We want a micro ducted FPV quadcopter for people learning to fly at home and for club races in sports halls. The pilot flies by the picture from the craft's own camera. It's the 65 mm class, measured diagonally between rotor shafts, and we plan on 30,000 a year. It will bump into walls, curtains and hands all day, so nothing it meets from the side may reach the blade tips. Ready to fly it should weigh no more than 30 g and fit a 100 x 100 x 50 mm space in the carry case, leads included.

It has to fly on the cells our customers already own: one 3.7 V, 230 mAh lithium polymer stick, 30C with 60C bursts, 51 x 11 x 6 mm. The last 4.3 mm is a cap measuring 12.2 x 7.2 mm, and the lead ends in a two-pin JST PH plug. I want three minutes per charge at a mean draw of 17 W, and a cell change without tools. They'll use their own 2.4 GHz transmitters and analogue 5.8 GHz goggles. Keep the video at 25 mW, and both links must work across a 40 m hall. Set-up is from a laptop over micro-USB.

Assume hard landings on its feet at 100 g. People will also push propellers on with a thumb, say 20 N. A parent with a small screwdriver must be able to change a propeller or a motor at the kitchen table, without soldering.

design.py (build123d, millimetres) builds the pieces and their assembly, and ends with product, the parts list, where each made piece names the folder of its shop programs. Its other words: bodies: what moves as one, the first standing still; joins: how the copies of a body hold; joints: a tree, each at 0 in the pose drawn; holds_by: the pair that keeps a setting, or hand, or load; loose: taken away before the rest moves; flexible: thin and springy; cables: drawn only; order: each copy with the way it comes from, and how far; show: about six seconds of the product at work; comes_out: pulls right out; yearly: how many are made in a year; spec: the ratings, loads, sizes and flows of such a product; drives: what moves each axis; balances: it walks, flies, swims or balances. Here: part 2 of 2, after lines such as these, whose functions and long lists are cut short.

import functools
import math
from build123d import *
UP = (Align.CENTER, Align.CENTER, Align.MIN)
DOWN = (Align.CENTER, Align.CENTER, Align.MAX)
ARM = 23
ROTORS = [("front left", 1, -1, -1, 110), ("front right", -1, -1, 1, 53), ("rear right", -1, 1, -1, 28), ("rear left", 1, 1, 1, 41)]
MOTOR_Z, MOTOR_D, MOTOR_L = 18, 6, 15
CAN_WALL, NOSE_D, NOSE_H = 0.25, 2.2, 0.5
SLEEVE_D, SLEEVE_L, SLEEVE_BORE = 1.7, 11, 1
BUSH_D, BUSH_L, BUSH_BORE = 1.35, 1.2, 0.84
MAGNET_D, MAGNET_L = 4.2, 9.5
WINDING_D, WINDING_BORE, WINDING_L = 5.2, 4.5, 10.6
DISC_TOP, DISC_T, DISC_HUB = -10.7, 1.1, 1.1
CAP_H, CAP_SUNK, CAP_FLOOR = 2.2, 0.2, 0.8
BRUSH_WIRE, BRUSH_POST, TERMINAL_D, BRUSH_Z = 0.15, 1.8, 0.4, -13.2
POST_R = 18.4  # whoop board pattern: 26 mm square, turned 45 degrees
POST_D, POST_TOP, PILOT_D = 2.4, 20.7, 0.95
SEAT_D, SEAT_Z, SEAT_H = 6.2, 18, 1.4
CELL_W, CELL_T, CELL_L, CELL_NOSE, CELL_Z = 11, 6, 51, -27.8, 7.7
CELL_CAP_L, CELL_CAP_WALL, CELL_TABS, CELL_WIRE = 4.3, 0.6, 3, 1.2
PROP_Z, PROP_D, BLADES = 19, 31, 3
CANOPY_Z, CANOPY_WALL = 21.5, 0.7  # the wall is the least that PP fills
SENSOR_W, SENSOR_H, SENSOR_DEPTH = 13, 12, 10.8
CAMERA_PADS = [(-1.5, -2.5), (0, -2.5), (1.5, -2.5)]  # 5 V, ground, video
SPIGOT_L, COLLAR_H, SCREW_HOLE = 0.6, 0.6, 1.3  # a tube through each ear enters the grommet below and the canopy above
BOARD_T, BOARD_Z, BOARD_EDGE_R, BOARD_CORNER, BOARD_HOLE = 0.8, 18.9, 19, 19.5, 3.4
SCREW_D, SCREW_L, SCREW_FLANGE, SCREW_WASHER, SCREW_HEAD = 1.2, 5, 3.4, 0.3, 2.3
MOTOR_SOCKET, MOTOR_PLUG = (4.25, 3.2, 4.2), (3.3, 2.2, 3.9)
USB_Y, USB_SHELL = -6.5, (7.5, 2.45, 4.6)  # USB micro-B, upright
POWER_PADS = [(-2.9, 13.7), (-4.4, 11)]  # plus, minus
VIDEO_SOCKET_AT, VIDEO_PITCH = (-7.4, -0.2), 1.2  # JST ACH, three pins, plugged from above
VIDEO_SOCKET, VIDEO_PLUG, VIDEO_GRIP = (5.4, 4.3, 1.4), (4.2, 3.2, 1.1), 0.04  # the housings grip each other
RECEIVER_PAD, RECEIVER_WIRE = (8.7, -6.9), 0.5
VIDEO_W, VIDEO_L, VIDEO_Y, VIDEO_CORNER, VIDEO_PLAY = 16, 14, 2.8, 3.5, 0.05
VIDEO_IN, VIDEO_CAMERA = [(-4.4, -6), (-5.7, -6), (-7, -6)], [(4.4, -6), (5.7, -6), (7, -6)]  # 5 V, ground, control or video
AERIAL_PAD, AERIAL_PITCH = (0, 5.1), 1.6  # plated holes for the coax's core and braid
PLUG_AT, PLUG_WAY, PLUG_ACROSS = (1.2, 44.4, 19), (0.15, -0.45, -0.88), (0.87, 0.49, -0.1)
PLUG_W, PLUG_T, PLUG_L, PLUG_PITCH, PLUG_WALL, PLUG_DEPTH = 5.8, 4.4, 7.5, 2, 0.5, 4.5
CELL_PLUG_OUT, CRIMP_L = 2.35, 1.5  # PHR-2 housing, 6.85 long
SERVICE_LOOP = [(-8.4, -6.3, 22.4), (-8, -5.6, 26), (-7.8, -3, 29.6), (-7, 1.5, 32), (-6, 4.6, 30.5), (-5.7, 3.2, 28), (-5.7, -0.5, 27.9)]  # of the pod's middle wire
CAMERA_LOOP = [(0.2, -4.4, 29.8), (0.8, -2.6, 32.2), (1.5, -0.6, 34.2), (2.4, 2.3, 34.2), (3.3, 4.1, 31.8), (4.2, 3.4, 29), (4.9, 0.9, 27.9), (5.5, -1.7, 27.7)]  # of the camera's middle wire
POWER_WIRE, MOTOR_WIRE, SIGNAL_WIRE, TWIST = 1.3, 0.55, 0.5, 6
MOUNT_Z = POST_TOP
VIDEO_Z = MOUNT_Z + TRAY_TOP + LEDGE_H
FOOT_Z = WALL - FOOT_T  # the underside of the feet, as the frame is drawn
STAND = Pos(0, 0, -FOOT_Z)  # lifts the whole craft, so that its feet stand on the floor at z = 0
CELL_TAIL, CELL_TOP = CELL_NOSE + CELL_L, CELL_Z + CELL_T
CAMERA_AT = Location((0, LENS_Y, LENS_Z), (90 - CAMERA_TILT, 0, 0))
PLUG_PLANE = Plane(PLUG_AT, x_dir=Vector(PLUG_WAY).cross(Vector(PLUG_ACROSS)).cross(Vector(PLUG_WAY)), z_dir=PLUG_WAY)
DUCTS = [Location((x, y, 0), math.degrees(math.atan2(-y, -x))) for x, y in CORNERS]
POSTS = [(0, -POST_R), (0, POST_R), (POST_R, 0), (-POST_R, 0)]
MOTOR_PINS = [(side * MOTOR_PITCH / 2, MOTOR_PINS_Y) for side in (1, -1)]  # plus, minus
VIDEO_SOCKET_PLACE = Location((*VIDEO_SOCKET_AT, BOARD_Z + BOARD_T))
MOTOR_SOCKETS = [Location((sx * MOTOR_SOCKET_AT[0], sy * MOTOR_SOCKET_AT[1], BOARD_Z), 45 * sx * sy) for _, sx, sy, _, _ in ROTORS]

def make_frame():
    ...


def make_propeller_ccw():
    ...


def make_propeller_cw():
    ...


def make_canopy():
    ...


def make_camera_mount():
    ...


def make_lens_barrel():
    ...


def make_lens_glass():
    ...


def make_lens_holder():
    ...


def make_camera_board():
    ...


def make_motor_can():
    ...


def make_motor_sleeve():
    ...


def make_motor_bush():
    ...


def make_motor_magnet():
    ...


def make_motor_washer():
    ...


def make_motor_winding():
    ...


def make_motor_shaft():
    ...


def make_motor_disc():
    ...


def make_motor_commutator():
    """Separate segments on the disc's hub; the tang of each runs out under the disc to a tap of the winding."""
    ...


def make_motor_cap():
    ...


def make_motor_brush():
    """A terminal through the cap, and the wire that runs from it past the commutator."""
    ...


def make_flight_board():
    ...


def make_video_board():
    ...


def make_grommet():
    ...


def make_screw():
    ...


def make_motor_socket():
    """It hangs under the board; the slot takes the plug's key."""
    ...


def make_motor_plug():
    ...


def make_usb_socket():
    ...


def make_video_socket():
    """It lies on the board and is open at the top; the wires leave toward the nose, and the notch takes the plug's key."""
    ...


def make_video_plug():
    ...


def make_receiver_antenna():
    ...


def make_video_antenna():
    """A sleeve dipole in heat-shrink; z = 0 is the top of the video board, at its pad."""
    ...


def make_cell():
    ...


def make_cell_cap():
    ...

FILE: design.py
def cell_lead(side):
    """A short lead from the cell's tab, through the cap, to its plug."""
    start = Vector(side * CELL_TABS / 2, -CELL_CAP_WALL, 0)
    end = PLUG_PLANE.from_local_coords((side * PLUG_PITCH / 2, 0, PLUG_L + CELL_PLUG_OUT)) - Vector(0, CELL_TAIL, CELL_Z + CELL_T / 2)
    with BuildPart() as lead:
        with BuildLine():
            Bezier(start, start + Vector(0, 10, 0), end + PLUG_PLANE.z_dir * 4.5, end)
            Line(end, end - PLUG_PLANE.z_dir * CRIMP_L)
        with BuildSketch(Plane(start, z_dir=(0, 1, 0))):
            Circle(CELL_WIRE / 2)
        sweep()
    return lead.part


def make_cell_red_lead():
    return cell_lead(1)


def make_cell_black_lead():
    return cell_lead(-1)


def make_cell_plug():
    with BuildPart() as plug:
        Box(PLUG_W - 2 * PLUG_WALL, PLUG_T - 2 * PLUG_WALL, PLUG_DEPTH + CELL_PLUG_OUT, align=UP)
        with Locations((0, PLUG_T / 2 - PLUG_WALL, 0)):
            Box(1, 2 * PLUG_WALL, PLUG_DEPTH + CELL_PLUG_OUT, align=UP)  # key
        with Locations((0, 0, PLUG_DEPTH + CELL_PLUG_OUT)):
            Box(PLUG_W, PLUG_T - 2 * PLUG_WALL, 1, align=DOWN)  # finger grip
        with GridLocations(PLUG_PITCH, 0, 2, 1):
            Cylinder(0.25, 3.6, align=UP, mode=Mode.SUBTRACT)
            with Locations((0, 0, PLUG_DEPTH + CELL_PLUG_OUT)):
                Hole(CELL_WIRE / 2, CRIMP_L)
    return plug.part


def make_power_plug():
    with BuildPart() as plug:
        Box(PLUG_W, PLUG_T, PLUG_L, align=UP)
        fillet(plug.edges().filter_by(Axis.Z), 0.3)
        with Locations((0, 0, PLUG_L - PLUG_DEPTH)):
            Box(PLUG_W - 2 * PLUG_WALL, PLUG_T - 2 * PLUG_WALL, PLUG_DEPTH, align=UP, mode=Mode.SUBTRACT)
            with Locations((0, PLUG_T / 2, 0)):
                Box(1.2, 3 * PLUG_WALL, PLUG_DEPTH, align=UP, mode=Mode.SUBTRACT)  # keyway
            with GridLocations(PLUG_PITCH, 0, 2, 1):
                Cylinder(0.25, 3.4, align=UP)
    return plug.part


MOTORS = [STAND * place * Pos(0, 0, MOTOR_Z) for place in DUCTS]
PROPS = [(hand, STAND * Location((sx * ARM, sy * ARM, PROP_Z), angle)) for _, sx, sy, hand, angle in ROTORS]

if __name__ == "__main__":
    can, sleeve, bush, magnet, washer = make_motor_can(), make_motor_sleeve(), make_motor_bush(), make_motor_magnet(), make_motor_washer()
    shaft, disc, winding, commutator = make_motor_shaft(), make_motor_disc(), make_motor_winding(), make_motor_commutator()
    cap, brush, cw, ccw = make_motor_cap(), make_motor_brush(), make_propeller_cw(), make_propeller_ccw()
    grommet, screw, socket, plug = make_grommet(), make_screw(), make_motor_socket(), make_motor_plug()
    cell_tail = STAND * Pos(0, CELL_TAIL, CELL_Z + CELL_T / 2)
    assembly = Compound(children=[
        STAND * make_frame(),  # Frame-1
        STAND * Pos(0, 0, CANOPY_Z) * make_canopy(),  # Canopy-1
        *[place * cw for hand, place in PROPS if hand < 0],  # Propeller CW
        *[place * ccw for hand, place in PROPS if hand > 0],  # Propeller CCW
        *[place * can for place in MOTORS],  # Motor can
        *[place * Pos(0, 0, NOSE_H) * sleeve for place in MOTORS],  # Motor sleeve
        *[place * Pos(0, 0, z) * bush for place in MOTORS for z in (NOSE_H, NOSE_H - SLEEVE_L + BUSH_L)],  # Motor bush
        *[place * Pos(0, 0, NOSE_H - SLEEVE_L + MAGNET_L) * magnet for place in MOTORS],  # Motor magnet
        *[place * Pos(0, 0, NOSE_H - SLEEVE_L) * washer for place in MOTORS],  # Motor washer
        *[place * Pos(0, 0, CAP_SUNK - MOTOR_L) * cap for place in MOTORS],  # Motor cap
        *[place * Rot(0, 0, turn) * brush for place in MOTORS for turn in (0, 180)],  # Motor brush
        *[place * shaft for place in MOTORS],  # Motor shaft
        *[place * Pos(0, 0, DISC_TOP) * disc for place in MOTORS],  # Motor disc
        *[place * Pos(0, 0, DISC_TOP - DISC_T + WINDING_L) * winding for place in MOTORS],  # Motor winding
        *[place * Pos(0, 0, DISC_TOP - DISC_T) * commutator for place in MOTORS],  # Motor commutator
        STAND * Pos(0, 0, BOARD_Z) * make_flight_board(),  # Flight board-1
        *[STAND * place * socket for place in MOTOR_SOCKETS],  # Motor socket
        *[STAND * place * Pos(0, 0, -1) * plug for place in MOTOR_SOCKETS],  # Motor plug
        STAND * Pos(0, USB_Y, BOARD_Z) * make_usb_socket(),  # USB socket-1
        STAND * VIDEO_SOCKET_PLACE * make_video_socket(),  # Video socket-1
        STAND * VIDEO_SOCKET_PLACE * make_video_plug(),  # Video plug-1
        STAND * Pos(*RECEIVER_PAD, BOARD_Z + BOARD_T) * make_receiver_antenna(),  # Receiver antenna-1
        *[STAND * Pos(x, y, SEAT_Z) * grommet for x, y in POSTS],  # Grommet
        *[STAND * Pos(x, y, CANOPY_Z + CANOPY_WALL if x else POST_TOP) * screw for x, y in POSTS],  # Screw
        STAND * Pos(0, 0, MOUNT_Z) * make_camera_mount(),  # Camera mount-1
        STAND * Pos(0, VIDEO_Y, VIDEO_Z) * make_video_board(),  # Video board-1
        STAND * Pos(AERIAL_PAD[0], VIDEO_Y + AERIAL_PAD[1], VIDEO_Z + BOARD_T) * make_video_antenna(),  # Video antenna-1
        STAND * CAMERA_AT * make_lens_barrel(),  # Lens barrel-1
        STAND * CAMERA_AT * make_lens_glass(),  # Lens glass-1
        STAND * CAMERA_AT * make_lens_holder(),  # Lens holder-1
        STAND * CAMERA_AT * make_camera_board(),  # Camera board-1
        STAND * Pos(0, CELL_NOSE, CELL_Z) * make_cell(),  # Cell-1
        cell_tail * make_cell_cap(),  # Cell cap-1
        cell_tail * make_cell_red_lead(),  # Cell red lead-1
        cell_tail * make_cell_black_lead(),  # Cell black lead-1
        STAND * Location(PLUG_PLANE.offset(PLUG_L - PLUG_DEPTH)) * make_cell_plug(),  # Cell plug-1
        STAND * Location(PLUG_PLANE) * make_power_plug(),  # Power plug-1
    ])


# ---------------------------------------------------------------- wiring


def cable(d, finish, points, on_plug=0):
    """A wire through these points of the airframe; so many of the last go with the power plug."""
    points = [STAND.position + Vector(p) for p in points]
    ways = [(points[min(k + 1, len(points) - 1)] - points[max(k - 1, 0)]).normalized() for k in range(len(points))]
    bodies = ["airframe"] * (len(points) - on_plug) + ["plug"] * on_plug
    return {"d": d, "finish": finish, "through": [[body, [round(v, 2) for v in p], [round(v, 2) for v in w]] for body, p, w in zip(bodies, points, ways)]}


def motor_leads(index):
    """A pair that turns in the socket's bowl, is twisted up the can and under the inner strut, and rises into its plug.

    On an anticlockwise motor the plus lead comes from the other terminal.
    """
    place, socket, (_, sx, sy, hand, _) = DUCTS[index], MOTOR_SOCKETS[index], ROTORS[index]
    foot, plug = MOTOR_Z - MOTOR_L + CAP_SUNK, -1 - MOTOR_PLUG[2]
    spine = Spline(*[(place * Pos(p)).position for p in ((3.9, 0, 4.5), (3.8, 0, 8), (4.2, 0, 11.4), (7, 0, 14.1), (11, 0, 14.9), (15, sx * sy * 0.3, 14.9), (17.6, sx * sy * 1.4, 13.5), (19.6, sx * sy * 2.5, 11.6))])
    across, steps = (place * Pos(0, 1, 0)).position - place.position, 4 * round(spine.length / TWIST) + 1 + sx
    leads = []
    for side, pin, colour in zip((-hand, hand), MOTOR_PINS, ("red", "blue") if hand < 0 else ("white", "black")):
        lane = side * MOTOR_WIRE * 0.6
        turn = [(2.9, lane, 2)] if side > 0 else [(-1.2, lane, 1.8), (0.5, lane, 1.3), (2.8, lane, 1.8)]
        points = [(place * Pos(p)).position for p in [(side * BRUSH_POST, 0, foot), (side * BRUSH_POST, 0, foot - 0.3), *turn, (3.8, lane, 3)]]
        for k in range(steps + 1):
            way, angle = spine % (k / steps), k * math.pi / 2
            sideways = (across - way * across.dot(way)).normalized()
            points.append(spine @ (k / steps) + (sideways * math.cos(angle) + way.cross(sideways) * math.sin(angle)) * lane)
        end = (socket * Pos(*pin, plug)).position
        low = end + Vector(0, 0, -3.6)
        leads.append(cable(MOTOR_WIRE, f"{colour} plastic", [*points, low + (points[-1] - low) * 0.45, end + Vector(0, 0, -1.6), end]))
    return leads


def power_lead(side, finish, pad, loop):
    """It lies on the board, passes over the rear web beside the grommet and drops between the ducts, so the board goes in and out with its plug on."""
    pin = PLUG_PLANE.from_local_coords((side * PLUG_PITCH / 2, 0, 0))
    return cable(POWER_WIRE, finish, [(*pad, BOARD_Z + BOARD_T + POWER_WIRE / 2), *loop, pin - PLUG_PLANE.z_dir * 0.8, pin], on_plug=3)


def video_lead(finish, lane, inlet):
    """From the plug it rises beside the tray and makes a loop in the dome: long enough to be plugged in before the pod goes on."""
    start = (VIDEO_SOCKET_PLACE * Pos(lane * VIDEO_PITCH, -VIDEO_SOCKET[1] / 2, VIDEO_SOCKET[2] - VIDEO_PLUG[2] / 2)).position
    end, aside = Vector(inlet[0], VIDEO_Y + inlet[1], VIDEO_Z + BOARD_T), Vector(lane * (SIGNAL_WIRE + 0.05), 0, 0)
    return cable(SIGNAL_WIRE, finish, [start, start + Vector(0, -1.8, 0), *[Vector(p) + aside for p in SERVICE_LOOP], end + Vector(0, 0.3, 1.6), end])


def camera_lead(finish, pad, inlet):
    """It leaves between the cheeks and makes a loop in the dome: long enough for the camera to slide into its cradle with the wires on."""
    back, end = -SENSOR_DEPTH - BOARD_T, Vector(inlet[0], VIDEO_Y + inlet[1], VIDEO_Z + BOARD_T)
    start = [(CAMERA_AT * Pos(*pad, back - out)).position for out in (0, 1.5)]
    return cable(SIGNAL_WIRE, finish, [*start, *[Vector(p) + Vector(pad[0], 0, 0) for p in CAMERA_LOOP], end + Vector(0, 0.2, 1.5), end])


def copies(piece, *numbers):
    return [f"{piece}-{n}" for n in numbers]


def stator(n):
    return [f"Motor {part}-{n}" for part in ("can", "sleeve", "magnet", "washer", "cap")] + copies("Motor bush", 2 * n - 1, 2 * n) + copies("Motor brush", 2 * n - 1, 2 * n)


def rotor(n):
    return [f"Motor {part}-{n}" for part in ("shaft", "disc", "winding", "commutator")]


def turned(*turns):
    """Turns of the four rotors, each in its own direction."""
    return {name: hand * 360 * count for (name, _, _, hand, _), count in zip(ROTORS, turns)}


MOTOR = "coreless motor 6 x 15, shaft 0.8, 3.7 V, 17500 rpm/V"
CAMERA = "micro FPV camera, 600 TVL, 5 V, M7 lens"
CELL = "lithium polymer stick cell 3.7 V 230 mAh 30C (60C burst), with JST PH plug"
FOUR = range(1, 5)
PROP_COPIES = ["Propeller CW-1", "Propeller CCW-1", "Propeller CW-2", "Propeller CCW-2"]
CAMERA_COPIES = ["Lens barrel-1", "Lens glass-1", "Lens holder-1", "Camera board-1"]
CELL_COPIES = ["Cell-1", "Cell cap-1", "Cell red lead-1", "Cell black lead-1", "Cell plug-1"]

product = {
    "name": "Micro ducted FPV quadcopter",
    "yearly": 30000,
    "pieces": {
        "Frame": {"folder": "frame", "material": "PP", "finish": "#e9e9ee plastic"},
        "Canopy": {"folder": "canopy", "material": "PP", "finish": "#1f80fa plastic"},
        "Propeller CW": {"folder": "propeller_cw", "material": "PA6", "finish": "#1f80fa plastic"},
        "Propeller CCW": {"folder": "propeller_ccw", "material": "PA6", "finish": "#1f80fa plastic"},
        "Camera mount": {"folder": "camera_mount", "material": "PA6", "finish": "black plastic"},
        "Flight board": {"folder": "flight_board", "material": "FR4", "finish": "black plastic"},
        "Video board": {"folder": "video_board", "material": "FR4", "finish": "black plastic"},
        "Motor can": {"bought": MOTOR, "material": "steel, nickel plated", "finish": "nickel", "grams": 0.55},
        "Motor sleeve": {"bought": MOTOR, "material": "brass", "finish": "brass", "grams": 0.11},
        "Motor bush": {"bought": MOTOR, "material": "sintered bronze", "finish": "bronze", "grams": 0.01},
        "Motor magnet": {"bought": MOTOR, "material": "neodymium magnet", "finish": "nickel", "grams": 0.75},
        "Motor washer": {"bought": MOTOR, "material": "polyester", "finish": "white plastic", "grams": 0.001},
        "Motor cap": {"bought": MOTOR, "material": "PA6", "finish": "#ddd5b8 plastic", "grams": 0.04},
        "Motor brush": {"bought": MOTOR, "material": "silver palladium", "finish": "silver", "grams": 0.003},
        "Motor shaft": {"bought": MOTOR, "material": "stainless steel 420, hardened", "finish": "steel", "grams": 0.07},
        "Motor disc": {"bought": MOTOR, "material": "PBT", "finish": "#ddd5b8 plastic", "grams": 0.02},
        "Motor winding": {"bought": MOTOR, "material": "enamelled copper", "finish": "copper", "grams": 0.2},
        "Motor commutator": {"bought": MOTOR, "material": "silver alloy", "finish": "silver", "grams": 0.01},
        "Motor socket": {"bought": "Molex PicoBlade 53047-0210 socket, 2 pins, 1.25 mm", "material": "PA66, brass pins", "finish": "white plastic", "grams": 0.05},
        "Motor plug": {"bought": "Molex PicoBlade 51021-0200 plug, 2 pins, 1.25 mm", "material": "PA66, bronze contacts", "finish": "white plastic", "grams": 0.04},
        "Video socket": {"bought": "JST ACH BM03B-ACHSS socket, 3 pins, 1.2 mm", "material": "LCP, brass pins", "finish": "white plastic", "grams": 0.04},
        "Video plug": {"bought": "JST ACH ACHR-03V-S plug, 3 pins, 1.2 mm", "material": "PBT, bronze contacts", "finish": "white plastic", "grams": 0.03},
        "USB socket": {"bought": "USB micro-B socket, upright, Molex 105133", "material": "stainless steel", "finish": "stainless steel", "grams": 0.25},
        "Receiver antenna": {"bought": "wire antenna 2.4 GHz, 31 mm", "material": "copper wire in pvc", "finish": "light grey plastic", "grams": 0.02, "flexible": True},
        "Grommet": {"bought": "silicone damping grommet for a 3.4 hole, 0.8 mm board", "material": "silicone", "finish": "black rubber", "grams": 0.035},
        "Screw": {"bought": "thread-forming screw 1.2 x 5, cross recess, washer head", "material": "steel, nickel plated", "finish": "nickel", "grams": 0.07,
                  "threads": [{"male": True, "d": SCREW_D, "pitch": -0.4, "from": [0, 0, 0], "to": [0, 0, -SCREW_L]}]},
        "Video antenna": {"bought": "sleeve dipole antenna 5.8 GHz in heat-shrink", "material": "coaxial cable, brass sleeve", "finish": "black rubber", "grams": 0.5},
        "Lens barrel": {"bought": CAMERA, "material": "PC", "finish": "black plastic", "grams": 0.35},
        "Lens glass": {"bought": CAMERA, "material": "glass", "finish": "#5a5560 glass", "grams": 0.15},
        "Lens holder": {"bought": CAMERA, "material": "PC", "finish": "black plastic", "grams": 0.25},
        "Camera board": {"bought": CAMERA, "material": "FR4", "finish": "black plastic", "grams": 0.5},
        "Cell": {"bought": CELL, "material": "foil pouch, lithium polymer", "finish": "#e4e2e6 plastic", "grams": 6},
        "Cell cap": {"bought": CELL, "material": "ABS", "finish": "black plastic", "grams": 0.1},
        "Cell red lead": {"bought": CELL, "material": "copper wire in silicone", "finish": "#f0302c plastic", "grams": 0.08, "flexible": True},
        "Cell black lead": {"bought": CELL, "material": "copper wire in silicone", "finish": "black rubber", "grams": 0.08, "flexible": True},
        "Cell plug": {"bought": CELL, "material": "PA66, bronze contacts", "finish": "white plastic", "grams": 0.15},
        "Power plug": {"bought": "JST PH wire plug, 2 pins, 2.0 mm", "material": "PA66, brass pins", "finish": "white plastic", "grams": 0.2},
    },
    "bodies": {"airframe": ["Frame-1"], "cell": CELL_COPIES, "plug": ["Power plug-1"],
               **{f"{name} rotor": rotor(n) + [PROP_COPIES[n - 1]] for n, (name, *_) in zip(FOUR, ROTORS)}},
    "joins": [
        *[[f"Motor can-{n}", "Frame-1", "press"] for n in FOUR],
        *[[PROP_COPIES[n - 1], f"Motor shaft-{n}", "press"] for n in FOUR],
        *[[f"Motor socket-{n}", "Flight board-1", "solder"] for n in FOUR],
        *[[f"Motor plug-{n}", f"Motor socket-{n}", "press"] for n in FOUR],  # plugged, and held by the contacts' friction
        *[[f"Grommet-{n}", "Flight board-1", "snap"] for n in FOUR],  # the 3.4 waist is squeezed through the eye's 2.6 mouth
        ["USB socket-1", "Flight board-1", "solder"],
        ["Receiver antenna-1", "Flight board-1", "solder"],
        ["Video socket-1", "Flight board-1", "solder"],
        ["Video plug-1", "Video socket-1", "press"],  # plugged
        ["Video antenna-1", "Video board-1", "solder"],
        *[[part, "Camera mount-1", "snap"] for part in ("Video board-1", "Video antenna-1", "Camera board-1")],
        ["Canopy-1", "Camera mount-1", "press"],  # on the two collars, which keep the pod together until it is screwed down
        *[[part, "Lens barrel-1", "glue"] for part in ("Lens glass-1", "Lens holder-1")],  # the barrel is screwed in, focused and then glued
        ["Lens holder-1", "Camera board-1", "glue"],
        *[[f"Cell {colour} lead-1", other, how] for colour in ("red", "black") for other, how in (("Cell-1", "solder"), ("Cell plug-1", "crimp"))],  # to contacts that latch in the plug
    ],
    "joints": [
        *[{"name": name, "type": "hinge", "on": "airframe", "moves": f"{name} rotor", "at": [sx * ARM, sy * ARM, MOTOR_Z - FOOT_Z], "axis": [0, 0, 1]} for name, sx, sy, _, _ in ROTORS],
        # The cell is unplugged and pulled out for charging, which also frees the USB socket
        {"name": "cell change", "type": "slide", "on": "airframe", "moves": "cell", "at": [0, 0, CELL_Z - FOOT_Z], "axis": [0, 1, 0], "range": [0, CELL_L], "comes_out": True, "holds_by": ["Frame-1", "Cell-1"]},
        {"name": "unplugging", "type": "slide", "on": "cell", "moves": "plug", "at": list(STAND.position + Vector(PLUG_AT)), "axis": list(-PLUG_PLANE.z_dir), "range": [0, PLUG_DEPTH + 1], "loose": True},
    ],
    # 0.55 mN m an ampere: 1 A in a hover, 1.8 A at full throttle, when the blades hold the motor to about 40000 of its 64750 rpm
    "drives": [{"joint": name, "by": [f"Motor can-{n}", f"Motor shaft-{n}"], "rated": 0.00055, "peak": 0.001, "speed": 300000} for n, (name, *_) in zip(FOUR, ROTORS)],
    "balances": True,
    # VBAT  3.7 V, 4.6 A in a hover and 7.7 A at most: cell, JST PH plug, red and black lead, flight board J5, 10 A fuse. The plug is the only isolator.
    #       Motors 1 to 4, 1.8 A each: low-side MOSFETs Q1 to Q4, sockets J1 to J4, a twisted pair each.
    #       The cell has no protection chip: the processor reads its voltage and, only once the motors have stopped, at 3.2 V at rest opens switch Q6 ahead of the step-up converter.
    #       Q6 takes all the electronics, 0.5 A, off the cell and stays open until a cell is plugged in again. The processor holds it closed while the motors run.
    #       It is charged outside the craft, never by USB.
    # +5V   0.35 A: step-up converter on the flight board, or USB. Through switch Q5, socket J7 and the red and black wires, 0.2 A go to the video board and the camera.
    # +3V3  0.1 A: regulator on the 5 V, so that it holds while the cell sags, for processor, inertial sensor (SPI) and receiver (SPI, wire antenna).
    #       The video board makes its own 3.3 V with a step-down converter.
    # USB   Both data lines pass the TVS array U6 between socket J6 and the processor.
    # The green one sets its channel, as its button does with the canopy off.
    "cables": [
        *[lead for index in range(4) for lead in motor_leads(index)],
        power_lead(1, "#f0302c plastic", POWER_PADS[0], [(-3.1, 16, 20.5), (-3.1, 19, 20.5), (-3.1, 21.7, 19.8), (-3.4, 24.4, 17.6), (-5, 28, 15.8), (-7.3, 33.2, 15.5), (-7.1, 38, 16.4), (-4.9, 42.4, 18.1), (-2.1, 45, 19.9), (0.5, 46, 20.7)]),
        power_lead(-1, "black rubber", POWER_PADS[1], [(-4.8, 13.7, 20.5), (-4.5, 16.3, 20.5), (-4.5, 19, 20.5), (-4.5, 21.5, 19.4), (-4.9, 23.6, 17.2), (-6.5, 25.8, 15.5), (-9.2, 28, 15.3), (-11.2, 31, 15.3), (-11.5, 38.2, 15.8), (-8.9, 42.6, 17.9), (-4.6, 43.9, 20.7), (-1.4, 43.8, 21.3)]),
        *[video_lead(f"{colour} plastic", lane, inlet) for colour, lane, inlet in zip(("red", "black", "green"), (1, 0, -1), VIDEO_IN)],
        *[camera_lead(f"{colour} plastic", pad, inlet) for colour, pad, inlet in zip(("red", "black", "yellow"), CAMERA_PADS, VIDEO_CAMERA)],
    ],
    "order": [
        {"put": ["Frame-1"]},
        *[{"put": stator(n) + rotor(n), "from": [0, 0, 1], "travel": 25} for n in FOUR],
        {"group": "board", "steps": [
            {"put": ["Flight board-1"]},
            {"put": copies("Motor socket", *FOUR) + ["USB socket-1"], "from": [0, 0, -1], "travel": 10},
            {"put": ["Video socket-1", "Receiver antenna-1"], "from": [0, 0, 1], "travel": 10},
            *[{"put": [f"Grommet-{n}"], "from": [x / POST_R, y / POST_R, 0], "travel": 8} for n, (x, y) in zip(FOUR, POSTS)]]},
        {"put": ["@board"], "from": [0, 0, 1], "travel": 20},
        {"put": copies("Screw", 1, 2), "from": [0, 0, 1], "travel": 12},
        {"put": copies("Motor plug", *FOUR), "from": [0, 0, -1], "travel": 20},
        # Antenna, camera wires and the lead with its plug are soldered to the video board while both its faces are free
        {"group": "transmitter", "steps": [{"put": ["Video board-1"]}, {"put": ["Video antenna-1"], "from": [0, 0, 1], "travel": 10}]},
        {"group": "pod", "steps": [
            {"put": ["Camera mount-1"]},
            {"put": ["@transmitter"], "from": [0, 0, 1], "travel": 20},
            {"put": CAMERA_COPIES, "from": list(Plane(CAMERA_AT).y_dir), "travel": 20},
            {"put": ["Canopy-1"], "path": [[0, 0, COLLAR_H], [0, -3.2, 0.5], [0, 0, 25]]}]},
        {"put": ["Video plug-1"], "from": [0, 0, 1], "travel": 10},
        {"put": ["@pod"], "from": [0, 0, 1], "travel": 20},
        {"put": copies("Screw", 3, 4), "from": [0, 0, 1], "travel": 25},
        {"put": PROP_COPIES, "from": [0, 0, 1], "travel": 40},
        {"put": CELL_COPIES, "from": [0, 1, 0], "travel": 75},
        {"put": ["Power plug-1"], "from": list(-PLUG_PLANE.z_dir), "travel": 12},
    ],
    "show": [{"move": turned(*turns), "seconds": 1, "steady": True} for turns in ((1, 1, 1, 1), (4, 4, 4, 4), (6, 6, 8, 8), (8, 10, 12, 10), (12, 12, 16, 12), (14, 14, 18, 14))],
    "spec": {"size": [82, 88, 43.1], "grams": 27, "volts": 3.7, "watts": 17, "run_hours": 0.05,
             # A propeller pressed on by the thumb, and a landing of 100 g on the 14 grams that the deck carries
             "loads": [{"on": "Motor can-1", "newtons": 20, "way": [0, 0, -1], "at": [ARM, -ARM, MOTOR_Z - FOOT_Z]},
                       {"on": "Flight board-1", "newtons": 14, "way": [0, 0, -1], "at": [0, 0, BOARD_Z + BOARD_T - FOOT_Z]}]},
}
